Hand-over note after the visit to the city transport authority.

They sweep covered bus depots by hand at night and can't fill the shifts. They want a driverless, battery-powered dry floor sweeper with suction. The framework tender is open to other authorities, and we should plan for 300 machines a year.

What they ask for:
- 2,000 m² swept in an hour, for 4 hours on a charge, from a 48 V supply at 250 W on average.
- Recharging in 4 hours, unattended, at docks they already own. These have two sprung contacts, 188 and 225 mm above the floor, and give 10 A.
- 15 kg of dirt, and at least 20 L, between emptyings.
- 65 kg empty.
- At most 1,050 mm long, 850 wide and 600 high, with everything that sticks out. It goes through 900 mm doors and under work platforms.
- With a full load it crosses 13 mm door sills and 1:12 ramps.
- Mechanics work beside it, so the exhaust air is to be filtered to class H13.
- An emergency stop to ISO 13850. It must never drive into an open inspection pit.
- One person can push it away when it is dead.
- Cable ties and strapping wind up in every sweeper they have had. Cleaners must be able to clear the main brush without lifting or tipping the machine.

The halls are dry, unheated and full of brake dust. There is no rain and no hosing down.

The tender will be won on price. We need a factory cost near €6,500, with all tooling together under €100,000.

Our own works cuts, folds, welds and machines metal and assembles. Regular suppliers do castings, extrusions, every kind of plastics and rubber work, springs, gears, circuit boards, plating and painting.

**Design reasoning**

## What the depot does to the machine

I plan with 84 kg: about 69 kg of machine and 15 kg of dirt. On a 1:12 ramp that pulls back with 84 × 9.81 / 12 = 69 N. Rolling at 3 % adds 25 N, so the drive must give 94 N all day.

Docking at 0.2 m/s brings 84 × 0.2² / 2 = 1.7 J. Taken up in about 3.4 mm, that peaks near 1,000 N on the nose. An emergency stop tips the machine forward; I estimate up to 1,000 N on whatever catches it.

## Sweeping wide enough on 250 W

Suction alone loses. A slot of 360 × 10 mm at 30 m/s passes 0.108 m³/s, and at 3 kPa that is 324 W before fan losses. So a roller lifts the dirt and a 150 W blower only holds the dust.

A 360 mm roller alone would need 2,000 / 3,600 / 0.36 = 1.5 m/s, too fast among people. Two side brushes feed it. They lean 14° forward and 6° outward, so their bristles work the floor to about 320 mm from the centre, outside the tyres at 306. At 1.0 m/s, 0.64 m gives 2,300 m²/h before turns.

## Wheels in the middle, castors behind

The brushes fill the front corners, so the castors go to the rear and the heavy things go behind the drive axle: the bin under a steel deck, the battery on top of it. A bin in front would put 15 kg where no castor can stand.

Only 69 mm lies between roller chamber and side plate, and the roller's swing arms need part of it. An inboard gearmotor won't fit, so I use 6 inch hub motors. Two of 8.5 N m on a 76 mm radius push with 224 N against the 94 N needed. Each hollow shaft is clamped by its flats between an aluminium block and cap.

A third castor catches the nose. It hangs 19 mm above the floor, and its wheel can swivel to 182 mm ahead of the axle; a 1:12 ramp rises 15.2 mm there. I allow the tyres 2 mm of wear and sag. As the machine pitches about its rear castors, that brings the third one down by 3 mm, and from 16 mm it would touch. When it lands pointing backwards, the front of the chamber walls, 107 mm ahead of the axle, has sunk by 15 mm, so the walls end 18 mm above the floor.

## A roller that can be cleared from behind

A 0.64 N m motor drives the roller through a 3:1 toothed belt, for about 1.8 N m at 750 rpm. Its average 45 W needs 0.6 N m. The swing frame, about 4.6 kg, turns on a cross shaft 128 mm ahead of the roller. Even with all its mass at the roller, the actuator needs at most 45 N × 144 / 83 = 78 N of its 200 N, at the top of the lift. A slot in the rod's eye lets the roller hang by its weight and ride up over a sill.

The roller is split lengthwise. With the bin out, four thumb screws free a hatch in the chamber's rear wall, and a hex key parts the halves. A one-piece roller would have to come out sideways, through side plate and wheel, or from below, with the machine lifted.

Each side brush has a 2.7 N m gearmotor on a hinged arm. Pressed down by an estimated 7 N, with friction of 0.4 at 187 mm, it needs 0.5 N m.

## Dirt one way, clean air the other

The roller throws dirt up a ramp and a chimney, where a deflector turns it through a mouth high in the bin's front. Air follows, rises through a pleated H13 filter on the deck and reaches the blower clean. A hose leads it out on the left. Two weights on a 3,000 rpm motor shake the filter with about 30 N each.

The bin is rotationally moulded HDPE: one seamless piece from a cheap tool. Such mouldings scatter by 1 %, so it is located at its rear, and 6 mm of play a side and a 15 mm foam seal at the mouth take the error.

## Frame and skin for 300 a year

The frame is mostly folded mild steel of 2 and 3 mm, laser cut, with tabs in slots that locate it for welding. Bolted aluminium sections would weigh less but need machined joints at each corner; steel serves the price.

One injection mould for the lid could take most of the tooling money. The large covers are therefore vacuum formed from ABS, which asks for sloping flanks, routed edges and bonded bosses. Only the small handle housing, camera hood and charging port, which have detail on both sides, are injection moulded.

Behind the nose stands a mast, part of the folded brush beam. Gussets and a 20 mm square tube carry a docking bump to the side plates.

## Power, stopping and pits

Four hours at 250 W is 1,000 Wh. Lead-acid at 35 Wh/kg would weigh 29 kg even if drained flat. A 12 kg lithium iron phosphate pack holds 1,280 Wh.

Stop button, lid switch, bin switch and socket contact form one hard-wired loop. It drops the contactor and the relay of the small motors but leaves the computer on.

Sensors in the front corners see the floor 585 mm ahead of the axle. From 1.2 m/s the machine needs 0.12 m of reaction plus 1.2² / (2 × 4.9) = 0.15 m.

A standby pack lets a dead machine roll: with a knob turned, it releases the wheel brakes while a finger holds the sprung button between the grips. With a latching switch alone, a loaded machine let go on a ramp would run off, pulled by 69 N against 25 N of rolling.

Both circuit boards are coated and sit in a tray with foam ends. Most cables to the rear run in lanes along the right side plate, outside the dust; those for the lid enter it in a loop at its hinges.

## Building and servicing it

The frame is welded and coated first. Then come wheel blocks, castors and rails; the swing frame, built on the bench; hatch, wheels and brush arms; nose and rear cover; blower, electronics, battery and filter. The right panel follows, then the lid, then the left panel, which covers the gas spring's foot. Brushes and bin go in last.

The lid opens 80°. The 150 N gas spring then acts at 85 mm and holds it with 12.8 N m. Filter and battery lie under it, and thumb screws hold the filter.

## Check against the brief

- **Size:** met as drawn, still without the bumper. 924 × 750 × 524 mm over brushes, handle and lidar dome, against 1,050 × 850 × 600.
- **Mass, 65 kg:** missed. It comes to about 69 kg; the steel frame is the price of cheap joints. The authority must be asked whether it takes 69 kg and what the bumper adds.
- **Area:** 2,300 m²/h on paper, about 2,070 with a tenth of overlap. To be tested; if the bumper allows less than 2,000 / 2,070 = 0.97 m/s, it is missed.
- **Supply and running time:** 48 V met. 0.85 × 1,280 / 250 = 4.35 h; the 250 W average is to be tested. A cold or aged pack gives less, and 4 hours need 1,000 Wh. What it yields at −15 °C has to be worked out from the cells' data; if that is too little, the pack must grow.
- **Recharging:** met on paper, 25 Ah / 10 A = 2.5 h plus the tail, if the docks' charging voltage suits the pack and their feet leave room for the brushes, which reach 60 mm further forward than the contacts. The pack must not be charged below 0 °C, so in frost the dock first feeds its 150 W heater. From −15 to 5 °C, 12 kg at about 1 kJ/kg K take 240 kJ, or 27 minutes. That leaves an hour for heat losses and the tail; charging in frost is to be tested. The contact bars sit at 188 and 225 mm.
- **Dirt:** met. About 22 L, against the 20 asked for, lie below the mouth's sill, roughly 6 in the sump and 16 above it; 15 kg is the design load.
- **Ramp:** thrust met, 224 N against 94 N. The anti-tip castor clears the ramp's foot by almost 4 mm on new tyres, and by almost 1 mm once wear and sag have taken 2 mm. The tyres are to be changed then; how far they sag under load is to be tested.
- **Sill:** the lowest steel, the round skid on the roller's left arm, clears the floor by 14 mm with the roller fully down. Once wear and sag have taken 2 mm off the tyres, 12 mm are left; a 13 mm sill then touches the skid and has to lift the roller, which is to be tested too. Climbing is to be tested: from a standstill a 50 mm castor needs 1.8 times the weight on it, and both meet the sill together. With 20 kg on the pair that is about 355 N, above the wheels' rated thrust and close to the tyres' grip, so it may take a run-up. The drive wheels come first: with 64 kg on them they need 628 × 0.0425 = 27 N m, above the rated 17 but below the peak of 51, and a grip of 0.67. On a slipperier sill they need the run-up too. The controller takes sills forwards, at 0.5 m/s: that brings 84 × 0.5² / 2 = 10.5 J, and lifting the castors takes 196 × 0.013 = 2.5 J, so half may be lost in the blow. Lifting the drive wheels takes 628 × 0.013 = 8.2 J, so there the motors must help. Whether the castors stand such blows belongs to the test.
- **H13:** the filter is of that class; leakage past its seals is to be tested.
- **Emergency stop:** to be tested to ISO 13850. The standard wants yellow behind the red head; collar and lid are black and grey, so a yellow ring must be added.
- **Pits:** to be tested in both directions. Forwards, about 0.3 m remains ahead of the axle on paper. The rear sensors see only about 30 mm past the castors, so the controller holds reverse to 0.1 m/s: 10 mm of reaction, 1 mm of braking. The drop sensors act through the control board alone, not the stop loop; how the machine stops when one fails or is covered with brake dust is still to be worked out.
- **Pushing when dead:** to be tested. Rolling takes 25 N on the flat and 94 N on a ramp, but a roller and brushes left on the floor add drag, and the standby pack must still hold charge. With the brakes released nothing holds it there, so the button at the handle brakes when let go.
- **Clearing the main brush:** met, with one hex key.
- **Cost:** not costed, neither the €6,500 a machine nor the €100,000 of tooling; both need suppliers' quotes before release. Formed covers, the self-locating steel frame and the rotationally moulded bin serve it.

Weak spots: there is no bumper, and a crash at full speed brings 60 J, far beyond the docking case. Nose and brushes need a soft bumper that opens the stop loop, but neither touches the dock nor hides the front drop sensors; its depth, within the 1,050 mm, and the speed it allows have to be worked out. The anti-tip castor is rated for 40 kg and sees 1,000 N for a moment. Its bracket may take a small set if the wheel happens to point forward. Both stay open: the castor must get a higher rating, and the 3 mm bracket thicker steel.

## Not yet safe among mechanics and pits

The model that follows can't be released before it has its bumper and has passed the tests of pits and emergency stop.

design.py (build123d, millimetres) builds the pieces and their assembly, and ends with product, the parts list, where each made piece names the folder of its shop programs. Its other words: bodies: what moves as one, the first standing still; joins: how the copies of a body hold; joints: a tree, each at 0 in the pose drawn; stops: copies that meet at the end of a range; loops: pins that close a linkage; couples: gears, screws, belts and cables; rolls: how it runs on the floor; springs: their two ends; cables: drawn only; order: each copy with the way it comes from, and how far; show: about six seconds of the product at work; along: threaded on before the wire is fixed; carries: the load of its use; yearly: how many are made in a year; spec: the ratings, loads, sizes and flows of such a product; drives: what moves each axis; tools: tool points with their payload. Part 1 of 6:

FILE: design.py
"""S9 autonomous floor sweeper. x to the right, y forward from the rear face, z up from the floor."""
from functools import cache
from math import acos, asin, atan2, cos, degrees, hypot, pi, radians, sin, tan

from build123d import *


# ---- Body
LENGTH, WIDTH = 850, 600
HALF = WIDTH / 2
SIDES = (-1, 1)  # left, right
WALL = 3  # formed covers
GAP = 1  # seams between covers
DRAFT = 1  # of mouldings
REAR_R, FRONT_R = 112, 135  # corners in plan
SKIRT_Z, SPLIT_Z, NOSE_Z = 70, 282, 131  # lower edge, seam over the bin cover, lower edge of the nose
REAR_SEAM, FRONT_SEAM = 112, 695
BELT_Z, BELT_FALL = 370, 7  # the belt line at the rear seam, and its fall toward the nose
BELT = Plane((0, REAR_SEAM, BELT_Z), (1, 0, 0), (0, sin(radians(BELT_FALL)), cos(radians(BELT_FALL))))
WAIST = [(SPLIT_Z, 0), (252, 3), (215, 4), (130, 4), (84, 0.5), (SKIRT_Z, 3)]  # height, inset of the lower body
WAIST_IN = max(inset for _, inset in WAIST)

# ---- Shoulders and roof
END_SLOPE = 50  # front and rear shoulder against the belt plane
REAR_RISE = 12  # the rear shoulder starts this far above the belt plane
SIDE_LEAN = (0.77, 0.36, 0.3, 0.39)  # inset of the side shoulder for each mm of height, rear to front
CORNER_SHRINK = (0.64, 0.02)  # of the rear and front corner radius, for each mm of height
HINGE_Z, ROOF_RISE = 453, 7  # the roof at the rear seam, and its rise there
ROOF = Plane((0, REAR_SEAM, HINGE_Z), (1, 0, 0), (0, -sin(radians(ROOF_RISE)), cos(radians(ROOF_RISE))))
ROOF_EDGE_X, ROOF_BREAK = 262, 0.08  # where the edge heights are given; slope at which the roof leaves its flat band
roof_flat = lambda y: HINGE_Z + (y - REAR_SEAM) * tan(radians(ROOF_RISE))
ROOF_ROWS = [(-30, roof_flat(-30), 154, 412), (75, roof_flat(75), 154, 423), (180, roof_flat(180), 154, 428), (290, 472, 156, 430),
             (400, 477, 158, 431), (500, 474, 157, 427), (590, 462, 152, 416), (680, 438, 142, 392), (772, 400, 122, 352),
             (870, 345, 96, 300)]  # y, height of the flat band, its half width, height at the edge
PAD_Y, PAD_Z, PAD_L, PAD_W, PAD_SLOPE, PAD_R = 397, 501, 160, 90, 52, 10  # lidar pad, sizes at its top
LIDAR_Y, LIDAR_HOLE = 425, 50
PANEL_Y, PANEL_Z, PANEL_SLOPE = 271, 455, 42  # middle of the control face
PANEL = Plane((0, PANEL_Y, PANEL_Z), (1, 0, 0), (0, -sin(radians(PANEL_SLOPE)), cos(radians(PANEL_SLOPE))))
RECESS_HALF, RECESS_DOWN, RECESS_BACK, RECESS_DRAFT, RECESS_R = 70, 26, 30, 22, 12
CONTROL_X, CONTROL_HOLE, BUTTON_HOLE = 54, 22.5, 19.5
HINGE_X, HINGE_W, HINGE_L, HINGE_T, HINGE_HOLES = 130, 40, 56, 3, (20, 38)


def belt_z(y):
    return BELT_Z - (y - REAR_SEAM) * tan(radians(BELT_FALL))


FRONT_V, REAR_V = ((y - REAR_SEAM) / cos(radians(BELT_FALL)) for y in (LENGTH, 0))  # ends of the body on the belt plane
BROW_TILT, TAIL_TILT = END_SLOPE + BELT_FALL, END_SLOPE - BELT_FALL
BROW = Plane((0, LENGTH, belt_z(LENGTH)), (-1, 0, 0), (0, sin(radians(BROW_TILT)), cos(radians(BROW_TILT))))  # front shoulder, y up the slope
TAIL_Z = belt_z(0) + REAR_RISE / cos(radians(BELT_FALL))
TAIL = Plane((0, 0, TAIL_Z), (1, 0, 0), (0, -sin(radians(TAIL_TILT)), cos(radians(TAIL_TILT))))  # rear shoulder, y up the slope

# ---- Camera hood on the front shoulder
HOOD_PROFILE = [(775, 396), (866, 346), (868, 338), (842, 290)]  # y, z: root, lip, top and foot of the camera face
HOOD_HALF, HOOD_FLARE, HOOD_WALL, HOOD_R = 52, 16, 3, 6
CAMERA_W, CAMERA_H, CAMERA_D = 90, 25, 25
HOOD_SCREWS, BRACKET_SCREWS = ([(s * x, 88) for s in SIDES] for x in (49, 22))  # on the shoulder
HOOD_BOSS, HOOD_BOSS_R, CAMERA_LEAD = 23, 4.2, (0, 58)

# ---- Rear cover
GRIP_Z, GRIP_TOP, GRIP_HALF, GRIP_TOP_HALF, GRIP_DEEP = 301, 366, 79, 61, 22
GRIP_R, GRIP_BLEND = 7, 5  # its corners, and its rim
HANDLE_V, HANDLE_L, HANDLE_W, HANDLE_RISE = 39, 366, 60, 18  # housing on the rear shoulder
HANDLE_TOP, HANDLE_MOUTH, HANDLE_DEEP, HANDLE_WINDOW = (362, 57), (346, 51), 16, (351, 56)
HANDLE_BAR, HANDLE_BAR_V, HANDLE_BAR_R, HANDLE_EDGE_R = (326, 10, 16), 19.5, 12, 3  # length, width and depth of a grip; one lies along each side of the mouth, 29 apart
HANDLE_WELL, HANDLE_WELL_DEEP = (110, 4), 32  # room for the fingers under the lower grip: half length, upper edge
HANDLE_LEG, HANDLE_BOLT_X = 30, 141
HANDLE_BOLTS = [(s * HANDLE_BOLT_X, HANDLE_V + t * HANDLE_BAR_V) for t in SIDES for s in SIDES]
RELEASE_AT = (130, HANDLE_V)  # the brakes' release button, between the grips and beside the well
DOOR_X, DOOR_Z, DOOR_W, DOOR_H = -200, 338, 98, 76
CREST_HALF, CREST_TIP, CREST_L, CREST_H, CREST_FLANK = 84, 56, 40, 2, 15  # low wedge between the hinges: half widths, length, height at the seam, slope of its sides

# ---- Side panels
AXLE_Y, WHEEL_D = 446, 152
AXLE_Z = WHEEL_D / 2
ARCH_R, FLARE_R, FLARE_OUT = 88, 124, 3
BRUSH_NOTCH = (568, 52)  # where the lower edge turns up, and its radius
SCOOP = [(385, 331), (178, 350), (143, 238), (385, 208)]  # y, z: it starts flush in front
SCOOP_DEEP = 11
RIB = [(154, 361), (195, 357), (155, 230), (114, 245)]
RIB_HIGH = FLARE_OUT
EXHAUST = ((202, 330), (178, 256), 12)  # slot in the deep end of the scoop: ends, width
LIGHT = [(428, 310, 6), (648, 290, 5), (600, 277, 14)]  # y, z, radius: tail, tip and belly of the flank light
LIGHT_NECK = (535, 300)
PANEL_SCREWS = [(122, 344), (675, 287), (675, 147)]
PANEL_BOSSES, FLANK_BOSSES = [(160, 170), (218, 140)], [(405, 318), (500, 288)]  # in the waist; under the top edge and the light

# ---- Nose
LAMP_X, LAMP_Z, LAMP_W, LAMP_H = 168, 213, 18, 104
VENT_ANGLE, VENT_Z, VENT_PITCH, VENTS, VENT_W, VENT_DISC, VENT_CUT = 17, 214, 8, 4, 4, 63, 8.5
CONTACT_Z, CONTACT_L, CONTACT_H, CONTACT_OUT = (188, 225), 92, 12, 10
CONTACT_WINDOW = (122, 22)
EYES, EYE_D = [(x, 255) for x in (-72, 0, 72)], 14  # x, z: range finders
NOSE_PORTS, NOSE_PORT_D = [(s * 88, 205) for s in SIDES], 10  # beside the dock contacts
CORNER_X, CORNER_Z, CORNER_D = 190, 163, 10  # the front drop sensors, at the lamps' feet
CORNER_TURN, CORNER_DOWN, CORNER_L = 35, 36, 25  # they look over the brushes at the floor outside the tyres' tracks, 590 ahead of the axle
NOSE_DRAFT = 1.5  # of the flanks ahead of the seam

# ---- Side brushes
BRUSH_X, BRUSH_Y, BRUSH_R, BRUSH_TOP_R, BRUSH_H, BRUSH_TILT = 189, 738, 187, 88, 90, 14
BRUSH_CANT = 6  # outward, so that the bristles meet the floor outside the wheels
BRUSH_Z = BRUSH_R * sin(acos(cos(radians(BRUSH_TILT)) * cos(radians(BRUSH_CANT))))  # the leading outer edge touches the floor
CASTOR_X, CASTOR_Y = 228, 62

# ---- Fasteners
CLEAR = {3: 3.4, 4: 4.5, 5: 5.5, 6: 6.6, 8: 9, 10: 11}  # clearance holes; a hole of the thread's own size is tapped
TAP_DRILL = {3: 2.5, 4: 3.3, 5: 4.2, 6: 5, 8: 6.8, 10: 8.5}
NUT_HOLE, NUT_D, NUT_H = {3: 4.2, 4: 5.4, 5: 6.4}, {3: 6.3, 4: 7.9, 5: 8.7}, {3: 1.5, 4: 2, 5: 2}  # clinch nuts, where the sheet is thinner than the screw
PILOT, PILOT_DEEP = 3.2, 12  # for 4.2 tapping screws
FIT, FLAT, FLAT_L = 0.005, 0.5, 11  # a bearing's interference a side; depth and length of a set screw's flat
BOND = 0.1  # glue line
STUD = 8  # thread of standoffs, buffers and motor flanges
PIN_D, PIN_L, PIN_HOLE, NECK = 8, 16, 6.2, 2.4  # shoulder screws ISO 7379, on which actuator and gas spring turn
BOSS_D, SHORT_BOSS, LONG_BOSS = 14, 12, 31  # bonded inside the covers
MAGNET_D, MAGNET_T = 20, 5
SWITCH, SWITCH_HOLES = (32, 14, 4), (2, 11)  # flat sensors; holes from the middle, on the cable's side
TAB, TAB_PLAY = 20, 0.2  # tabs in slots locate the frame's sheets for welding

# ---- Welded frame
PLATE, SHEET, LUG_T = 3, 2, 6
FRAME_X, FRAME_REAR, FRAME_FRONT = 259, 42, 770  # inner faces and ends of the side plates
FRAME_OUT = FRAME_X + PLATE
SILL_X, SILL_END, SILL_Z = 205, 380, SKIRT_Z + PLATE  # the flanges that carry castors and bin
TONGUE_Y, TONGUE_L, TONGUE_ROOT = 384, 20, 45  # each ends in a tongue, welded to the chamber's wall, that takes the anti-tip castor's load to the side plate
SIDE_EDGE = [(SILL_END, 78), (548, 78), (560, 112), (620, 140), (700, 164), (FRAME_FRONT, 148)]  # over axle and brush
SIDE_WINDOWS = [(150, 240, 298, 335), (415, 490, 188, 257), (552, 630, 188, 257)]  # y, y, z, z: for air, and for the keys at actuator and motor
TIE_HOLES, KEY_HOLE = [(y, 300) for y in (270, 400, 470, 540)], 10  # for the harness's push-in ties; for a key to pass
POST_Y, POST_END, POST_Z, POST_H = 655, 690, 217, 160
PANEL_POST = HALF - WALL - FRAME_OUT  # from side plate to side panel
POST_OUT = PANEL_POST - WALL  # from side plate to lap strip
POST_LIP, POST_LIP_TURN = 12, 20  # its front edge turns in and leads the strip on
BOSS_SEAT_D, BOSS_SEAT = 16, 0.5  # spot faces for the flank bosses, as the panel's flat thins in forming
FLANK_BOSS = PANEL_POST + BOSS_SEAT
DECK_Z, DECK_REAR, BULKHEAD_Y = 286, 15, 385  # top, rear face, front face
DECK_CORNER = [(215, DECK_REAR + 7), (FRAME_X, FRAME_REAR)]
REAR_BOSSES = [(s * 110, 325) for s in SIDES]
MOUTH, MOUTH_Z = (364, 60), 226  # high in the bin, which holds 22 L under its sill
BULKHEAD_FOOT, HATCH_OPENING = 88, (184, 142)  # half width and top of the opening through which the roller's halves come out
RIB_Y, RIB_H = 251, 26
BRIDGE_Y, BRIDGE_HALF, BRIDGE_SHOULDER = 109, 152, 368  # front face, half width under the roof, height at the side plates
BRIDGE_WINDOWS = [(98, 196, 298, 380), (222, 253, 298, 362)]  # x, x, z, z: for a screwdriver and for the cables
CHAMBER_X, CHAMBER_FOOT = 188, 18  # the anti-tip castor lands before the foot does
CHIMNEY_Y, CHIMNEY_FOOT = 430, 170  # the roller throws up the ramp and the bulkhead, behind this wall
DEFLECTOR = [(BULKHEAD_Y, 258), (CHIMNEY_Y, 213), (CHIMNEY_Y, CHIMNEY_FOOT)]  # inside; its slope turns the throw through the mouth
CHAMBER = [(CHIMNEY_Y + PLATE, 182), (549, 182), (549, 45)]  # inside of the roller hood
CHAMBER_TOP, CHAMBER_FRONT = CHAMBER[0][1] + PLATE, CHAMBER[-1][0] + PLATE
DECK_TABS = [(70, DECK_Z - SHEET / 2, 0), (345, DECK_Z - SHEET / 2, 0), (BULKHEAD_Y - SHEET / 2, 130, 90)]  # y, z, angle
BRIDGE_TABS, WALL_TABS = [(BRIDGE_Y - PLATE / 2, 325, 90)], [(BULKHEAD_Y - SHEET / 2, z, 90) for z in (115, 165)]
HOOD_TABS = [(y, CHAMBER_TOP - PLATE / 2, 0) for y in (460, 525)]
DEFLECTOR_TABS = [(CHIMNEY_Y + PLATE / 2, 195, 90), (*((a + b + PLATE / 2**0.5) / 2 for a, b in zip(*DEFLECTOR[:2])), -45)]
BEAM_UP = Vector(0, sin(radians(BRUSH_TILT)), cos(radians(BRUSH_TILT)))
BEAM_H, BEAM_REAR = 115, -120  # its top over the middle of the brushes' rims
BEAM = Plane(Vector(0, BRUSH_Y, BRUSH_Z) + BEAM_UP * BEAM_H, (1, 0, 0), BEAM_UP)
BEAM_CORNER = [(FRAME_X, 4), (246, 34), (215, 58)]
TUBE, TUBE_WALL, TUBE_R, TUBE_V = 20, 2, 3, -114  # square tube under the beam's rear edge; through the gussets it takes the moment of a bump on the nose
BEAM_TABS = [(*tuple(BEAM.from_local_coords((0, v, -SHEET / 2)))[1:], -BRUSH_TILT) for v in (-90, -15)]
MAST_Y, MAST_HALF = LENGTH - WALL - SHORT_BOSS, 163  # the beam's front flange, behind the nose, between two gussets
SHELF_Y, SHELF_Z, CATCH_Y = 808, 277, 820  # its return, which stiffens it and on which the lid lands
GUSSET_LAND, GUSSET_HOLE, GUSSET_HOLE_D = 6, (812, 203), 24  # round the tube; for the cables of lamp and speaker
TUBE_H, GUSSET_EYE = -SHEET - TUBE / 2, TUBE + 2 * GUSSET_LAND
LIVE_HOLE = 18  # in the mast, round each live screw of the dock contacts
SHELF_MAGNET_X, SHELF_SWITCH_X = -20, 22
GUARD_SWITCH_D, GUARD_SWITCH_L, GUARD_PLUNGER_D, GUARD_TRAVEL, GUARD_NUT = 12, 25, 6, 3, 3  # the lid's plunger switch
NOSE_BOSSES = [(s * 105, z) for s in SIDES for z in (200, 250)]
LAP_W, LAP_H, LAP_BONDED, LAP_R = 50, 154, 18, 3  # a strip, bonded inside each rear edge of the nose, reaches under the side panel, whose front screws clamp it
LAP_Y = FRONT_SEAM + LAP_BONDED - LAP_W / 2
LAND_X, LAND_Y = HALF - WALL + BOND, FRONT_SEAM + LAP_BONDED + GAP  # face and end of the routed land that takes it
EDGE_TILT, EDGE_L, EDGE_W, EDGE_V, EDGE_FOOT = 15, 24, 24, 15, 16  # the flanks' drop sensors look outward, under the covers
EDGES = [(538, 112, 0), (124, 104, -50)]  # y, z, turn: ahead of the drive wheel, and back past the castor
SPEAKER_Y, SPEAKER_Z, SPEAKER_D, SPEAKER_EARS = 745, 228, 40, 26

# ---- Wheels
TYRE_W, TYRE_IN, RIM_R, CAP_R, CAP_OUT = 40, 4, 66, 52, 5  # hub motor, from the side plate outward
AXLE_D, AXLE_FLATS, AXLE_BORE, AXLE_L = 15, 12, 7.5, 22  # its fixed shaft
GLAND_D, GLAND_H = 10, 18  # the cable leaves the shaft's end upward
CLAMP_L, CLAMP_T, BLOCK_H, CAP_H, CLAMP_GAP, CLAMP_BOLT_Y, BLOCK_BOLT_Z, CLAMP_THREAD = 70, 18, 45, 27, 2, 22, 35, 19
CASTOR_D, CASTOR_W, CASTOR_H, CASTOR_TRAIL = 50, 18, 70, 22
TIP_Y, TIP_Z, TIP_W, TIP_H, TIP_NOSE = 606, CASTOR_H + 19, 130, 55, 20  # anti-tip castor; it clears a 1:12 ramp and a 13 mm sill
TIP_BOLTS = [(s * 28, TIP_Z + z) for s in SIDES for z in (23, 45)]

# ---- Roller, its swing frame and lift
ROLLER_Y, ROLLER_D, ROLLER_L, CORE_D, ROLLER_ROWS = 472, 140, 360, 60, 6
ROLLER_Z = ROLLER_D / 2
PIVOT_Y, PIVOT_Z, LIFT, SINK = 600, 155, 13, 4  # degrees: the roller rises by 30, and sinks by 9 to press on the floor and follow its wear
SHAFT_D, SHAFT_HALF, PIVOT_D, PIVOT_THREAD, BUSH_D = 18, FRAME_X - 1.5, 12, 19, 14
ARM_X, ARM_R = CHAMBER_X + 7, 29
ARM_OUT = ARM_X + PLATE
ARM_RELIEF, ARM_RELIEF_D = (598, 40), 160  # hollows the arms over the side brushes' rims
BEARING_BORE, BEARING_D, BEARING_W = 12, 28, 8  # 6001
HOUSING_D, HOUSING_L, HOUSING_FLANGE, HOUSING_T, HOUSING_PCD = 36, 25, 55, 3, 45
HOUSING_X = ARM_OUT + HOUSING_T  # outer face of housing and bearings
STUB_D, STUB_IN, STUB_OUT, DOG_L, DOG_FLATS = 16, 31, 38, 20, 12  # lengths from its shoulder
STUB_X = HOUSING_X - 2 * BEARING_W
ROLLER_GAP, ROLLER_SEAT, ROLLER_INSERT = 1, 8, 14  # between the roller's halves; the seats of their screws, the length of their inserts
ROLLER_SCREWS = [(17, s * (STUB_X - STUB_IN + DOG_L / 2)) for s in SIDES]
GUARD_D, GUARD_Z = 22, 2 * BEARING_W - HOUSING_L - 0.3  # the stub's collar before the housing's nose
CLIP_GROOVE, CLIP_GROOVE_W = 11.5, 1.1  # DIN 471 12 x 1
BELT_PITCH, BELT_W, BELT_TEETH, SMALL_TEETH, BIG_TEETH = 5, 9, 115, 16, 48  # HTD 5M
SMALL_R, BIG_R = (teeth * BELT_PITCH / 2 / pi for teeth in (SMALL_TEETH, BIG_TEETH))
BELT_SLACK = BELT_PITCH * BELT_TEETH - pi * (SMALL_R + BIG_R)
BELT_CENTRES, BELT_RISE = (BELT_SLACK + (BELT_SLACK**2 - 8 * (BIG_R - SMALL_R) ** 2) ** 0.5) / 4, 52
MOTOR_Y, MOTOR_Z = ROLLER_Y + BELT_CENTRES * cos(radians(BELT_RISE)), ROLLER_Z + BELT_CENTRES * sin(radians(BELT_RISE))
MOTOR_D, MOTOR_L, MOTOR_PILOT, MOTOR_PCD, MOTOR_SHAFT, TENSION = 57, 95, 22, 46, 8, 6
PULLEY_X, PULLEY_W, PULLEY_HUB, BIG_HUB, SMALL_HUB = HOUSING_X + 2.5, BELT_W + 4, 7, 24, 17
BELT_GUARD_R, BELT_GUARD_H, BELT_GUARD_POST, SKID = (44, 32.5), 28.5, 30, 3  # the arm stands out by SKID all round the guard
BELT_ENDS = [(ROLLER_Y, ROLLER_Z), (MOTOR_Y, MOTOR_Z)]
BELT_GUARD_SCREWS = [(ROLLER_Y + run * cos(radians(BELT_RISE)), ROLLER_Z + run * sin(radians(BELT_RISE))) for run in (62, 164)]
LUG_Y, LEVER_Y, ACTUATOR_Z, ACTUATOR_TUBE = 440, PIVOT_Y, 240, 125  # the actuator's two pins; its length without the rod
ACTUATOR_MOTOR = 28  # above its rod
FLOAT, FLOAT_D = 19, 10  # slot in the rod's eye, and the bush in it: the roller hangs by its weight, and a sill can lift it
SKIRT_T, SKIRT_FITTED, SKIRT_L, STRIP_W, SKIRT_HOLES = 2.5, 2.2, 2 * CHAMBER_X - 2, 16, (-160, -60, 60, 160)
HATCH_Y, HATCH_HALF, HATCH_TOP = BULKHEAD_Y - SHEET, 212, 148  # its front face, on the bulkhead's back
HATCH_SCREWS = [(s * 202, z) for s in SIDES for z in (100, 136)]
RAMP_Z, RAMP_TILT, RAMP_L = 62, 40, 55  # the hatch's foot is the ramp; its steel ends 16 above the floor, clear of a 13 mm sill
RAMP = Plane((0, HATCH_Y, RAMP_Z), (1, 0, 0), (0, -cos(radians(RAMP_TILT)), -sin(radians(RAMP_TILT)))).offset(SHEET)  # its underside
RAMP_ROW, RAMP_DROP, FRONT_ROW, FRONT_DROP = STRIP_W / 2 - RAMP_L, 25, 55, 38  # screw rows, and the rubber below them: the ramp's lip clears the floor by 4, the front by 17
SIDE_SKIRT_L, SIDE_SKIRT_Y, SIDE_ROW, SIDE_DROP, SIDE_HOLES = 120, 490, 26, 23, (-52, 52)  # inside the chamber's walls, away from the swinging arms

# ---- Side brush drives
GEAR_D, GEAR_L, GEAR_PILOT, GEAR_PCD, GEAR_SHAFT = 52, 105, 28, 40, 12
HUB_FLANGE, HUB_T, HUB_D, HUB_H, HUB_PILOT, HUB_PCD, HUB_PIN_Z, DISC_T = 65, 8, 24, 22, 20, 48, 15, 10
KNUCKLE_D = 8
GEAR_H = 121  # the top of a brush's arm over the brush's rim
SWING_AT, SWING_RISE = BRUSH_X + GEAR_H * sin(radians(BRUSH_CANT)), GEAR_H * cos(radians(BRUSH_CANT)) - BEAM_H  # the same on the beam: from its middle, and over it
beam_under = lambda u: u * tan(radians(BRUSH_CANT)) - SWING_RISE / cos(radians(BRUSH_CANT))  # the beam's top under the canted arm, u outside the motor's axis
SWING_V, SWING_H, SWING_UP = -76, KNUCKLE_D / 2 + 0.2, 2.5  # the hinge of a brush's arm; degrees by which the floor can lift a new brush, 10 at its rim
SWING_X, SWING_ENDS, SWING_R, SWING_GAP = (-31, 33), (SWING_V + 4, 31), 22, 2  # from the motor's axis; the arm lies in a window of the beam
SWING_TAIL = SWING_V - 28  # its toe lands on the beam when the arm is up
SWING_TOE = SWING_H - (SWING_H - beam_under(SWING_X[1]) - (SWING_V - SWING_TAIL) * sin(radians(SWING_UP))) / cos(radians(SWING_UP))
SWING_EAR, SWING_EAR_X, SWING_STOP, SWING_STOP_L = 22, 50, (42, -20), 30  # the screw in the ear sets the pressure; backed out, it lets the brush follow 20 mm of wear
SEAT_V, SEAT_W = SWING_V - HINGE_HOLES[1] / 2, 26  # the hinge's seat lies on the beam with one end and in the gusset's slot with the other, which gives the cant
SEAT_IN = (MAST_HALF + SHEET - SWING_AT) / cos(radians(BRUSH_CANT)) + PLATE * tan(radians(BRUSH_CANT))
SEAT_OUT = (-PLATE - beam_under(0)) / tan(radians(BRUSH_CANT))

# ---- Bin
# It is located at its rear wall, on which cover and latch sit, so the moulding's scatter of 1 % goes into the mouth seal and 6 mm of play a side.
BIN_HALF, BIN_REAR, BIN_FRONT, BIN_FOOT, BIN_TOP, BIN_WALL, BIN_R = 253, WAIST_IN + WALL + SHORT_BOSS, 372, 90, 275, 4, 10
BIN_CORNER, SUMP_HALF, SUMP_Y, SUMP_Z = 45, 176, (70, 355), 32
BIN_OPENING, BIN_OPENING_Y = (396, 250), 231
BIN_BOSSES = [(s * 120, z) for s in SIDES for z in (145, 205)]
RAIL_X, RAIL_W, RAIL_Y, RAIL_NOSE, RAIL_SLOPE, RAIL_SCREW_Y = 235, 25, (36, 374), (50, 82), 3, (124, 344)  # the rails climb, and lift the bin on to its top seal in the last 57
LEDGE = Plane((0, RAIL_NOSE[0], BIN_FOOT), (1, 0, 0), (0, -sin(radians(RAIL_SLOPE)), cos(radians(RAIL_SLOPE))))  # on which the bin slides
BIN_POCKETS = [((-68, 68, 0, 56), 148), *(((s * 192, s * 222, 135, 265), 133) for s in SIDES)]  # x, x, y, y and ceiling: for the hand that pulls, and the two that carry
POCKET_R = 6
PULL_HALF, PULL_Z, PULL_TOP, PULL_WINDOW = 230, 76, 126, (-55, 55, 100, 134)  # behind the cover's lower edge
PULL_SCREWS = [(s * x, 113) for s in SIDES for x in (100, 190)]
LATCH_Y, LATCH_TIP, LATCH_TRAVEL, LATCH_HALF, LATCH_FRAME = BIN_REAR - SHEET - PLATE, 282, 6, 12, 11  # the pulling fingers press it down
LATCH_GUIDES, GUIDE_D, GUIDE_FLANGE, GUIDE_T, GUIDE_L = [(0, 210), (0, 250)], 8, 16, 2, PLATE + 0.3
SPRING_Z, SPRING_L, SPRING_FREE, SPRING_D, SPRING_WIRE, SPRING_COILS, SPRING_SLOT = 166, 30, 42, 6.8, 0.7, 20, 9  # 6 N, 9 N pressed down
SPRING_SEAT, PRONG_W, PRONG_L = 12, 4, 11  # its seat, screwed to the pull; the prongs of seat and latch, which fill the coil from both ends
SPRING_SEAT_AT = (0, SPRING_Z - SPRING_SEAT / 2)
STRIKE_FACE, STRIKE_Z, STRIKE_NOTCH, REAR_FLANGE = LATCH_Y - 0.5, LATCH_TIP - 4.5, 295, 300  # the hook on the deck's rear flange
BIN_SWITCH_X, BIN_SWITCH_Z, BIN_MAGNET_Z, BIN_LEAD_X = 150, 170, 152, 228
LEAD_WINDOW = (BIN_LEAD_X - 17, BIN_LEAD_X + 17, BIN_SWITCH_Z - 7, BIN_SWITCH_Z + 7)  # x, x, z, z: in the bulkhead
SEAL_W, TOP_SEAL_T, MOUTH_SEAL_T, TOP_SEAL_Y = 8, 12, 15, (44, 360)  # soft polyurethane foam, 4 kPa, squeezed to 9 and 11: each presses with under 50 N
FOAM, FOAM_FITTED = 4.5, 3  # thin seals and pads

# ---- Filter, shaker and blower
FILTER, FILTER_OPENING, FILTER_Y = (422, 111, 64), (396, 84), 318
BOX, BOX_WALL, BOX_FLOOR, BOX_DRAFT, BOX_R = (458, 116, 50), 2, 1.7, 3, 6  # the floor thins in forming
STANDOFFS = [(s * 219, FILTER_Y + t * 38) for s in SIDES for t in SIDES]
FILTER_Z = DECK_Z + BOX_WALL + FOAM_FITTED
FRAME_Z = FILTER_Z + FILTER[2] + FOAM_FITTED  # underside of the filter frame
BUFFER_D, BUFFER_H, BUFFER_THREAD = 15, 15, 6
FILTER_POST = FRAME_Z - BUFFER_H - DECK_Z - BOX_WALL
BAR_W = 44  # the frame's middle bar, which carries the shaker
BLOWER_Y, BLOWER_D, BLOWER_H, DUCT_D, SPIGOT = 488, 120, 90, 50, 15
DUCT_WALL, DUCT_SQUEEZE, CLIP_W = 3, 0.6, 9
BLOWER_FEET = [(-66, 0), (58, -42), (58, 42)]  # none lies under the outlet
BLOWER_Z = CHAMBER_TOP + BUFFER_H
OUTLET_D, OUTLET_X, OUTLET_Y, OUTLET_Z, HOSE_END = 38, -76, 34, 67, -FRAME_OUT - 4  # on the blower; a hose leads the air behind the left panel, to its scoop
HOSE_AT = (BLOWER_Y + OUTLET_Y, BLOWER_Z + OUTLET_Z)
PLENUM = [(208, FILTER_Y - 50), (208, FILTER_Y + 52), (40, BLOWER_Y + 40)]  # right half of the cover's dome
PLENUM_H, PLENUM_DRAFT, PLENUM_R = 42, 5, 14
COVER_EDGE = [(230, FILTER_Y - 59), (230, FILTER_Y + 56), (36, BLOWER_Y + 62)]
COVER_SCREW, SHAKER_LEAD, GROMMET_D = (0, BLOWER_Y + 52), (-130, FILTER_Y), 10
SHAKER_D, SHAKER_L, SHAKER_H, SHAKER_FEET, SHAKER_SHAFT = 28, 44, 18, 24, 5
WEIGHT_X, WEIGHT_D, WEIGHT_T, WEIGHT_OFF = 29, 25, 12, 6.5  # one on each end: 30 N on each bearing at 3000 rpm, 4.5 g on the frame

# ---- Supply and electronics
BATTERY, BATTERY_Y, BATTERY_PLUG = (456, 140, 110), 180, (150, -20)
STRAP_Y, STRAP_W, STRAP_BOLT_X = 222, 30, 245
CONVERTER, CONVERTER_X, CONVERTER_Z = (60, 70, 30), 47, 340
CHOPPER, CHOPPER_AT = (56, 44, 24), (194, 66)
CONTACTOR, RESERVE, SIDE_CASE = (44, 44, 42), (44, 64, 42), (690, 258)  # inside the right and the left side plate
COMPUTER, DRIVER, HOOD_CASE_X, HOOD_CASE_Y = (84, 100, 48), (84, 76, 34), 128, 492  # on the roller hood, left and right
EAR, EAR_T = 7, 3  # from a case to the screw in its ear; the ear's thickness
HOOD_CASE_SCREWS = [(s * HOOD_CASE_X + t * (case[0] / 2 + EAR), HOOD_CASE_Y) for s, case in zip(SIDES, (COMPUTER, DRIVER)) for t in SIDES]
TRAY_T, TRAY_HALF, TRAY_EDGE, TRAY_V, TRAY_L, TRAY_H, COVER_DROP = 1.5, 143, 160, -36, 140, 42, 16
TRAY = Plane(BEAM.from_local_coords((0, TRAY_V, BUFFER_H)), BEAM.x_dir, BEAM.z_dir)  # its underside
TRAY_FEET = [(s * 115, t * 58) for s in SIDES for t in SIDES]
TRAY_SCREWS = [(s * 153, v) for s in SIDES for v in (-54, 4)]
TRAY_SEAL_T, TRAY_SQUEEZE = 6, 3
BOARD, BOARD_T, BOARD_X, BOARD_RISE = (132, 100), 1.6, 70, 8
BOARD_HOLES = [(s * 61, t * 45) for s in SIDES for t in SIDES]
BOARD_POSTS, CLINCH_D = [(s * BOARD_X + u, v) for s in SIDES for u, v in BOARD_HOLES], 4.2
MAIN_FUSE = (34, -15.6)
PLUG_H = 4  # cables over a board; their plugs along its rear and its front edge:
POWER_PLUGS = ({"left wheel": -46.5, "right wheel": -27, "roller driver": -9.5, "blower": 3.6, "contactor": 18, "battery": 35.6, "converters": 50},
               {"link": -44, "chopper": -22, "dock": 5, "charge": 35})
CONTROL_PLUGS = ({"left light": -52, "shaker": -44, "lift": -35.5, "supply": -25.5, "computer": -14.5, "right light": -5.5, "bin switch": 2.5, "stop": 12.5, "panel": 26, "drops": 44},
                 {"reserve": -51.5, "speaker": -43, "left lamp": -35.5, "left brush": -27.5, "right brush": -19, "right lamp": -11, "eyes": 0, "coil": 11, "lid switch": 20, "socket": 27.5, "link": 43})
POWER_PEGS = {"left wheel": (-6.3, 6.3), "right wheel": (-6.3, 6.3), "roller driver": (-4.2, 4.2), "blower": (0,), "converters": (0,), "chopper": (0,)}  # Molex Mini-Fit Jr
CONTROL_PEGS = dict.fromkeys(("supply", "lift", "left brush", "right brush"), (0,))  # Molex Micro-Fit
LEADS = {"left wheel": (7, 1), "right wheel": (7, 1), "roller driver": (7, 1), "blower": (5, 1), "contactor": (6, 2), "battery": (6, 2), "converters": (5, 2), "link": (5, 1),
         "chopper": (4, 1), "dock": (3.5, 2), "charge": (3.5, 2), "supply": (6, 1), "computer": (4, 1), "stop": (4, 1), "panel": (4, 2), "left brush": (4, 1), "right brush": (4, 1),
         "drops": (3, 6), "eyes": (3, 3)}  # diameter and number of a plug's cables
THIN_LEAD = (3, 1)  # all others
CONTACT_BLOCK, CONTACT_MIDDLE, CONTACT_SCREW_X, CONTACT_THREAD = (140, 66, 10), sum(CONTACT_Z) / 2, 30, 10
CONTACT_T = LENGTH + CONTACT_OUT - MAST_Y - CONTACT_BLOCK[2]
CONTACT_SCREWS = [(s * CONTACT_SCREW_X, z) for z in CONTACT_Z for s in SIDES]
BLOCK_SCREWS = [(s * 60, CONTACT_MIDDLE) for s in SIDES]
TERMINALS, TERMINAL_D, TERMINAL_L, TERMINAL_HOLE = [(0, z) for z in CONTACT_Z], 8, 15, 8.5  # a brass sleeve passes loose through the block, so that a lug is clamped on metal alone
RING_LUG_T, RING_LUG_L, RING_LUG_AXIS, LOCK_WASHER_T = 0.8, 18.3, 2, 0.9

# ---- Lid fittings
LID_OPEN = 80
LID_AXIS = ROOF.from_local_coords((0, 0, KNUCKLE_D / 2 + 0.2))
STAY_X, STAY_FOOT, STAY_HEAD, STAY_EYE = -(FRAME_X - PIN_L + 3), (326, 309), (186, 412), 6  # gas spring: plane and pins
STAY_NECK, STAY_TUBE, STAY_GUIDE, STAY_D = 16, 130, 8, 15
STAY_PIN_L, STAY_LUG_R = 20, 11  # the foot's pin goes through the side plate into a lug on the deck
STAY_LUG_X = STAY_X + STAY_EYE / 2 + 0.5  # its face toward the eye
LID_BEAM_T, CATCH_SLOT = 4, 4
SPACER_D, SPACER_BORE, SPACER_L = 12, PIN_D + 0.2, PIN_L - STAY_EYE - 0.2
LEVER_X = STAY_X + PIN_L - STAY_EYE / 2  # outer face of the lid beam's arm
LIDAR_D, DOME_R, LIDAR_PCD = 60, 20, 40
LIDAR_BOSSES = [(-24, -32), (24, -32), (0, 39)]
LIDAR_Z = PAD_Z - WALL - LONG_BOSS
COLLAR_D, COLLAR_H, STOP_D, STOP_RISE, KNOB_D, KNOB_RISE = 28, 7, 32, 24, 22, 24
CONTROL_D, BUTTON_D, STEM_D, STOP_TRAVEL, PANEL_THREAD, PANEL_DEEP, RING_NUT = 22, 19, 14, 4, 13, 38, 6
EYE_L, LED_T = 30, 6
FACE_WAY = Vector(0, *HOOD_PROFILE[2]) - Vector(0, *HOOD_PROFILE[3])
FACE = Plane((0, *HOOD_PROFILE[2]), (-1, 0, 0), (0, FACE_WAY.Z, -FACE_WAY.Y))  # the hood's camera face, from its top edge
CAMERA_V, CAMERA_SCREW_X = -4 - CAMERA_H / 2, 22.5
CAMERA_SEAT = Plane(FACE.from_local_coords((0, CAMERA_V - CAMERA_H / 2, -HOOD_WALL - 0.3 - CAMERA_D / 2)), FACE.x_dir, FACE.y_dir)

# ---- Handle, charging door and port
HANDLE_THREAD = 12
DOOR_SLIT_Z, DOOR_SLIT_L, DOOR_SLIT_W, DOOR_GAP, DOOR_OPEN = 29, 25, 3, 0.5, 97
DOOR_MARK, DOOR_MARK_SIZE, DOOR_MARK_SLANT = (-191, 343), (12, 1.5, 0.8), 30  # where the finger presses
DOOR_MAGNET, SOCKET_X, ISOLATOR_X, PORT_Y = (-160, 2 * WALL), -215, -183, 45
DOOR_PIN, DOOR_PIN_D, DOOR_PIN_L, KNUCKLE_R, DOOR_MAGNET_D = (-238, 19.5), 3, 24, 4.8, 6
DOOR_PIN_HOLE, DOOR_BORE = 3.1, 3.3  # the solid pins are glued in the port, and the door turns on them
DOOR_LATCH_D, DOOR_LATCH_SEAT, DOOR_LATCH_Y, DOOR_BOSS_Y, DOOR_PUSH = 10, 10.1, 10, 14, 3  # push-push latch: it holds with 8 N, and a push lets the door spring out


# ======================================================================== Outer bodies
UP, DOWN = (Align.CENTER, Align.CENTER, Align.MIN), (Align.CENTER, Align.CENTER, Align.MAX)


def across(x):
    """Sketch plane square to x: (y, z)."""
    return Plane.YZ.offset(x)


def facing(y):
    """Sketch plane square to y: (x, z), normal to the rear."""
    return Plane.XZ.offset(-y)


def shoulder_outline(h, wall):
    """The shoulders h above the belt plane, wall inside their surface."""
    k = 1 / tan(radians(END_SLOPE))
    xs = [HALF - lean * h - wall * hypot(1, lean) for lean in SIDE_LEAN]
    v0 = REAR_V - REAR_RISE * (k + tan(radians(BELT_FALL))) + k * h + wall * hypot(1, k)
    v1 = FRONT_V - k * h - wall * hypot(1, k)
    r0, r1 = (r - shrink * h - 1.2 * wall for r, shrink in zip((REAR_R, FRONT_R), CORNER_SHRINK))
    a, b, pull = v0 + r0, v1 - r1, 0.552
    third = (FRONT_V - REAR_V - REAR_R - FRONT_R) / 3
    with BuildLine() as outline:
        for s in SIDES:
            Bezier((s * (xs[0] - r0), v0), (s * (xs[0] - r0 + pull * r0), v0), (s * (xs[0] - (xs[1] - xs[0]) * pull * REAR_R / third), a - pull * r0), (s * xs[0], a))
            Bezier(*[(s * x, a + (b - a) * i / 3) for i, x in enumerate(xs)])
            Bezier((s * xs[3], b), (s * xs[3], b + pull * r1), (s * (xs[3] - r1 + pull * r1), v1), (s * (xs[3] - r1), v1))
        Line((r0 - xs[0], v0), (xs[0] - r0, v0))
        Line((r1 - xs[3], v1), (xs[3] - r1, v1))
    return BELT.offset(h) * Wire(outline.edges())


def roof_slope(i, column):
    a, b = ROOF_ROWS[max(i - 1, 0)], ROOF_ROWS[min(i + 1, len(ROOF_ROWS) - 1)]
    return (b[column] - a[column]) / (b[0] - a[0])


@cache
def roof_bevel(wall):
    """What lies over the right flank of the roof, where it curves down to the shoulder."""
    with BuildPart() as bevel:
        for i, (y, top, band, edge) in enumerate(ROOF_ROWS):
            run = ROOF_EDGE_X - band
            top_in = top - wall * hypot(1, roof_slope(i, 1))
            edge_in = edge - wall * hypot(1, roof_slope(i, 3), 2 * (top - edge) / run - ROOF_BREAK)
            bow = (top_in - edge_in - ROOF_BREAK * run) / run**2
            height = lambda d: top_in - ROOF_BREAK * d - bow * d * d
            near, far = -10, run + 70
            with BuildSketch(facing(y)):
                with BuildLine():
                    Bezier((band + near, height(near)), (band + (near + far) / 2, height(near) - (ROOF_BREAK + 2 * bow * near) * (far - near) / 2), (band + far, height(far)))
                    Polyline((band + far, height(far)), (band + far, 560), (band + near, 560), (band + near, height(near)))
                make_face()
        loft()
    return bevel.part


@cache
def hood_body(wall=0):
    """Shoulders and roof as one solid, which runs on below the belt plane."""
    rise = radians(ROOF_RISE)
    crown = [(y, z - wall * (1 / cos(rise) if i < 3 else hypot(1, roof_slope(i, 1)))) for i, (y, z, _, _) in enumerate(ROOF_ROWS)]
    with BuildPart() as hood:
        add(Solid.make_loft([shoulder_outline(h, wall) for h in (-30, 160)], ruled=True))
        with BuildSketch(Plane.YZ):
            with BuildLine():
                Line(crown[0], crown[2])
                Spline(*crown[2:], tangents=((cos(rise), sin(rise)), (1, roof_slope(len(crown) - 1, 1) - 0.06)))
                Polyline(crown[-1], (crown[-1][0], 600), (crown[0][0], 600), crown[0])
            make_face()
        extrude(amount=WIDTH, both=True, mode=Mode.SUBTRACT)
        add([roof_bevel(wall), roof_bevel(wall).mirror(Plane.YZ)], mode=Mode.SUBTRACT)
    return hood.part


def pad_body(wall):
    """The lidar pad, from its top down into the roof."""
    deep, lean = 38, 1 / tan(radians(PAD_SLOPE))
    with BuildPart() as pad:
        for down in (wall, deep):
            grow = 2 * (down * lean - wall * hypot(1, lean))
            with BuildSketch(Plane.XY.offset(PAD_Z - down)):
                with Locations((0, PAD_Y)):
                    SlotOverall(PAD_L + grow, PAD_W + grow, rotation=90)
        loft(ruled=True)
        fillet(pad.edges().group_by(Axis.Z)[-1], PAD_R - wall)
    return pad.part


def trough(plane, corners, r, end, wall, rim_r):
    """A vee with a round bottom at its second corner, between two drafted ends with rounded edges, grown by wall."""
    with BuildPart() as vee:
        with BuildSketch(plane) as section:
            Polygon(*corners, align=None)
            if wall:
                offset(amount=wall, kind=Kind.INTERSECTION)
            fillet(section.vertices().sort_by_distance((*corners[1], 0))[0], r + wall)
        extrude(amount=HALF, both=True)
        split(bisect_by=end.offset(wall), keep=Keep.BOTTOM)
        split(bisect_by=Plane.YZ, keep=Keep.TOP)
        rim = vee.faces().sort_by(Axis.X)[-1].edges()
        fillet(rim.sort_by(SortBy.LENGTH)[:-1], rim_r + wall)
        mirror(about=Plane.YZ)
    return vee.part


def recess_body(wall):
    """The control recess: the control face, and a floor that climbs to the rear."""
    back = radians(PANEL_SLOPE + RECESS_BACK)
    corners = [(60, 0), (-RECESS_DOWN, 0), (-RECESS_DOWN - 90 * cos(back), 90 * sin(back))]
    end = Plane((RECESS_HALF, 0, PANEL_Z - 18), z_dir=(1, 0, -tan(radians(RECESS_DRAFT))))
    return trough(Plane(PANEL.origin, PANEL.y_dir, PANEL.x_dir), corners, RECESS_R, end, wall, RECESS_R / 2)


@cache
def lid_body(wall=0):
    with BuildPart() as body:
        add(hood_body(wall))
        add(recess_body(wall), mode=Mode.SUBTRACT)
        add(pad_body(wall))
        fillet(body.edges(Select.NEW), PAD_R + wall)
    return body.part


def plan(inset):
    """The body's outline on the floor."""
    with BuildSketch() as outline:
        with Locations((0, LENGTH / 2)):
            Rectangle(WIDTH - 2 * inset, LENGTH - 2 * inset)
        fillet(outline.vertices().group_by(Axis.Y)[0], REAR_R - inset)
        fillet(outline.vertices().group_by(Axis.Y)[-1], FRONT_R - inset)
    return outline.sketch


def wall_body(inset, z0, z1):
    """The upright body between two heights."""
    with BuildPart() as body:
        with BuildSketch(Plane.XY.offset(z0)):
            add(plan(inset))
        extrude(amount=z1 - z0)
    return body.part


def grip_body(wall):
    """The grip pocket: flush at its foot, deepest under its top edge."""
    high = GRIP_TOP - GRIP_Z
    corners = [(-GRIP_DEEP, GRIP_Z - high + 6), (GRIP_DEEP, GRIP_TOP - 6), (-GRIP_DEEP, GRIP_TOP + 6)]
    end = Plane((GRIP_HALF, 0, GRIP_Z), z_dir=(1, 0.3, (GRIP_HALF - GRIP_TOP_HALF) / high))
    return trough(Plane.YZ, corners, GRIP_R + 2, end, wall, GRIP_R)


def crest_body(wall):
    """The low wedge between the hinges; it runs on past the seam and into the roof."""
    top = Plane(ROOF.from_local_coords((0, 0, CREST_H)), ROOF.x_dir, ROOF.z_dir * CREST_L - ROOF.y_dir * CREST_H)
    half = lambda v: CREST_HALF + (CREST_HALF - CREST_TIP) * v / CREST_L - wall * tan(radians(CREST_FLANK / 2))
    with BuildPart() as crest:
        with BuildSketch(top.offset(-wall)):
            Polygon(*both_sides([(half(v), v) for v in (-CREST_L - 4, 10)]), align=None)
        extrude(amount=2 * CREST_H, dir=-top.z_dir, taper=CREST_FLANK - 90)
    return crest.part


@cache
def rear_body(wall=0):
    """The rear cover's outside; it runs on below its seam."""
    with BuildPart() as above:
        with BuildSketch(BELT.offset(-20)):
            Rectangle(2 * WIDTH, 2 * LENGTH)
        extrude(amount=200)
        add(hood_body(wall), mode=Mode.SUBTRACT)
    with BuildPart() as body:
        add(wall_body(wall, SKIRT_Z, PAD_Z))
        split(bisect_by=facing(REAR_SEAM + 20), keep=Keep.TOP)
        add(above.part, mode=Mode.SUBTRACT)
        add(grip_body(wall), mode=Mode.SUBTRACT)
        fillet(body.faces().filter_by(Plane.XZ).sort_by(Axis.Y)[0].inner_wires().edges(), GRIP_BLEND - wall)
        add(crest_body(wall))
    return body.part


@cache
def waist_body(wall=0):
    """The bin cover's outside; it runs on above and below."""
    with BuildPart() as body:
        for z, inset in [(SPLIT_Z + 120, 0), *WAIST, (SKIRT_Z - 120, WAIST[-1][1])]:
            with BuildSketch(Plane.XY.offset(z)):
                add(plan(inset + wall))
        loft(ruled=True)
        split(bisect_by=facing(REAR_SEAM + 20), keep=Keep.TOP)
    return body.part

@cache
def flank_body(wall=0):
    """The right flank's outside, with waist, scoop, rib and wheel flare; it runs on past the panel's edges."""
    face, back, y0, y1, z0, z1 = HALF - wall, HALF - 40, REAR_SEAM - 30, FRONT_SEAM + 30, SKIRT_Z - 30, BELT_Z + 30
    with BuildPart() as waist:
        with BuildSketch(facing(y0)):
            Polygon(*[(face - inset, z) for z, inset in WAIST], (face - WAIST[-1][1], z0), (face + 9, z0), (face + 9, SPLIT_Z), align=None)
        extrude(amount=y0 - y1)
        split(bisect_by=Plane((face, AXLE_Y + 30, 0), z_dir=(1, -WAIST_IN / 250, 0)), keep=Keep.TOP)
    with BuildPart() as scoop:
        with BuildSketch(across(face + 2)):
            Polygon(*SCOOP, align=None)
            offset(amount=2.8 + 0.3 * wall, kind=Kind.INTERSECTION)
        extrude(amount=SCOOP_DEEP + 3, dir=(-1, 0, 0), taper=55)
        split(bisect_by=Plane((face, SCOOP[0][0] - 8, 0), z_dir=(1, -SCOOP_DEEP / (SCOOP[0][0] - SCOOP[1][0]), 0)), keep=Keep.TOP)
    with BuildPart() as body:
        with BuildSketch(across(back)):
            with Locations((y0, z0)):
                Rectangle(y1 - y0, z1 - z0, align=Align.MIN)
        extrude(amount=face - back)
        add([waist.part, scoop.part], mode=Mode.SUBTRACT)
        with BuildSketch(across(face - 14)):
            Polygon(*RIB, align=None)
            offset(amount=11 - 0.35 * wall, kind=Kind.INTERSECTION)
        extrude(amount=14 + RIB_HIGH, dir=(1, 0, 0), taper=45)
        with Locations(across(face - 7) * Pos(AXLE_Y, AXLE_Z)):
            Cone(FLARE_R + 12, ARCH_R + 8, 7 + FLARE_OUT, align=UP)
        with BuildSketch(across(back)):
            with Locations((y0, z0)):
                Rectangle(y1 - y0, z1 - z0, align=Align.MIN)
        extrude(amount=60, mode=Mode.INTERSECT)
    return body.part


# ======================================================================== Covers
def on_holes(plane, spots, d, deep=4 * WALL):
    """Drills through a wall at spots of a plane."""
    with Locations(*[plane * Pos(*spot) for spot in spots]):
        Cylinder(d / 2, deep, mode=Mode.SUBTRACT)


def hinge_spots(leaf):
    """Screws of both hinges on the roof plane: leaf 1 on the lid, -1 on the rear cover."""
    return [(s * HINGE_X + t * HINGE_HOLES[0] / 2, leaf * HINGE_HOLES[1] / 2) for s in SIDES for t in SIDES]


LID_HOLES = [(ROOF, hinge_spots(1), CLEAR[4]), (PANEL, [(s * CONTROL_X, 0) for s in SIDES], CONTROL_HOLE), (PANEL, [(0, 0)], BUTTON_HOLE),
             (BROW, HOOD_SCREWS + BRACKET_SCREWS, CLEAR[4]), (BROW, [CAMERA_LEAD], 16)]
LID_PLACE = BELT.location


def make_lid():
    """Drawn on the belt plane, along which it is formed."""
    with BuildPart() as lid:
        add(lid_body())
        add(lid_body(WALL), mode=Mode.SUBTRACT)
        split(bisect_by=BELT.offset(GAP), keep=Keep.TOP)
        split(bisect_by=facing(REAR_SEAM + GAP), keep=Keep.BOTTOM)
        on_holes(Plane.XY.offset(PAD_Z), [(0, LIDAR_Y)], LIDAR_HOLE)
        for plane, spots, d in LID_HOLES:
            on_holes(plane, spots, d)
    with BuildPart() as piece:
        add(lid.part.solid().transform_shape(BELT.forward_transform))
    return piece.part


def door_outline(grow=0):
    with BuildSketch() as outline:
        with Locations((DOOR_X, DOOR_Z)):
            RectangleRounded(DOOR_W + 2 * grow, DOOR_H + 2 * grow, 3.5 + grow)
    return outline.sketch


def handle_window(grow=0):
    with BuildSketch() as outline:
        with Locations((0, HANDLE_V)):
            RectangleRounded(HANDLE_WINDOW[0] + 2 * grow, HANDLE_WINDOW[1] + 2 * grow, 6 + grow)
    return outline.sketch


def make_rear_cover():
    with BuildPart() as cover:
        add(rear_body())
        add(rear_body(WALL), mode=Mode.SUBTRACT)
        split(bisect_by=Plane.XY.offset(SPLIT_Z + GAP / 2), keep=Keep.TOP)
        split(bisect_by=facing(REAR_SEAM - GAP), keep=Keep.TOP)
        with BuildSketch(Plane.XZ):
            add(door_outline())
        extrude(amount=-40, mode=Mode.SUBTRACT)
        with BuildSketch(TAIL):
            add(handle_window())
        extrude(amount=2 * WALL, both=True, mode=Mode.SUBTRACT)
        on_holes(ROOF, hinge_spots(-1), CLEAR[4])
    return cover.part


def make_bin_cover():
    with BuildPart() as cover:
        add(waist_body())
        add(waist_body(WALL), mode=Mode.SUBTRACT)
        split(bisect_by=Plane.XY.offset(SPLIT_Z - GAP / 2), keep=Keep.BOTTOM)
        split(bisect_by=Plane.XY.offset(SKIRT_Z + GAP / 2), keep=Keep.TOP)
        split(bisect_by=facing(REAR_SEAM - GAP / 2), keep=Keep.TOP)
    return cover.part


def light_outline(grow=0):
    """The flank light: a thin bar that swells to a belly behind its tip."""
    tail, tip, belly = LIGHT
    with BuildSketch() as outline:
        for lobes in ((tail, tip), (tip, belly, (*LIGHT_NECK, 5))):
            with BuildSketch():
                for y, z, r in lobes:
                    with Locations((y, z)):
                        Circle(r + grow)
                make_hull()
    return outline.sketch


def panel_outline():
    notch, r = BRUSH_NOTCH
    y0, y1 = REAR_SEAM + GAP / 2, FRONT_SEAM - GAP / 2
    with BuildSketch() as outline:
        Polygon((y0, SKIRT_Z), (notch, SKIRT_Z), (notch + 4, NOSE_Z), (y1, NOSE_Z), (y1, belt_z(y1)), (y0, belt_z(y0)), align=None)
        fillet(outline.vertices().sort_by_distance((notch, NOSE_Z, 0))[0], r)
        with Locations((AXLE_Y, AXLE_Z)):
            Circle(ARCH_R, mode=Mode.SUBTRACT)
        add(light_outline(), mode=Mode.SUBTRACT)
        (ya, za), (yb, zb), w = EXHAUST
        SlotCenterPoint(((ya + yb) / 2, (za + zb) / 2), (ya, za), w, mode=Mode.SUBTRACT)
    return outline.sketch


@cache
def make_right_panel():
    with BuildPart() as panel:
        add(flank_body())
        add(flank_body(WALL), mode=Mode.SUBTRACT)
        with BuildSketch(across(HALF)):
            add(panel_outline())
        extrude(amount=30, both=True, mode=Mode.INTERSECT)
        on_holes(across(HALF), PANEL_SCREWS, CLEAR[4], 30)
        on_holes(across(HALF - WALL), FLANK_BOSSES, BOSS_SEAT_D, 2 * BOSS_SEAT)
    return panel.part


def make_left_panel():
    with BuildPart() as panel:
        add(make_right_panel())
        mirror(about=Plane.YZ, mode=Mode.REPLACE)
    return panel.part


def nose_windows():
    """Lamps and dock contacts, as seen from the front."""
    with BuildSketch() as windows:
        with Locations(*[(s * LAMP_X, LAMP_Z) for s in SIDES]):
            SlotOverall(LAMP_H, LAMP_W, rotation=90)
        with Locations(*[(0, z) for z in CONTACT_Z]):
            SlotOverall(*CONTACT_WINDOW)
    return windows.sketch


def corner_point(side, reach):
    """Plan point on the vents' radius of a front corner, reach from its centre."""
    return side * (HALF - FRONT_R + reach * cos(radians(VENT_ANGLE))), LENGTH - FRONT_R + reach * sin(radians(VENT_ANGLE))


def corner_sight(side):
    """A front drop sensor's plane, on the nose's surface; it looks along z."""
    centre = HALF - (LENGTH - FRONT_R - FRONT_SEAM) * tan(radians(NOSE_DRAFT)) - FRONT_R
    turn, down = radians(CORNER_TURN), radians(CORNER_DOWN)
    return Plane((side * CORNER_X, LENGTH - FRONT_R + (FRONT_R**2 - (CORNER_X - centre) ** 2) ** 0.5, CORNER_Z), (cos(turn), -side * sin(turn), 0),
                 (side * sin(turn) * cos(down), cos(turn) * cos(down), -sin(down)))


def nose_body(wall, z0, z1):
    """The nose between two heights; it runs on behind its seam."""
    half = lambda y: HALF - wall - (y - FRONT_SEAM) * tan(radians(NOSE_DRAFT))
    back, front = FRONT_SEAM - 20, LENGTH - wall
    with BuildPart() as body:
        with BuildSketch(Plane.XY.offset(z0)) as outline:
            Polygon((-half(back), back), (half(back), back), (half(front), front), (-half(front), front), align=None)
            fillet(outline.vertices().group_by(Axis.Y)[-1], FRONT_R - wall)
        extrude(amount=z1 - z0)
    return body.part
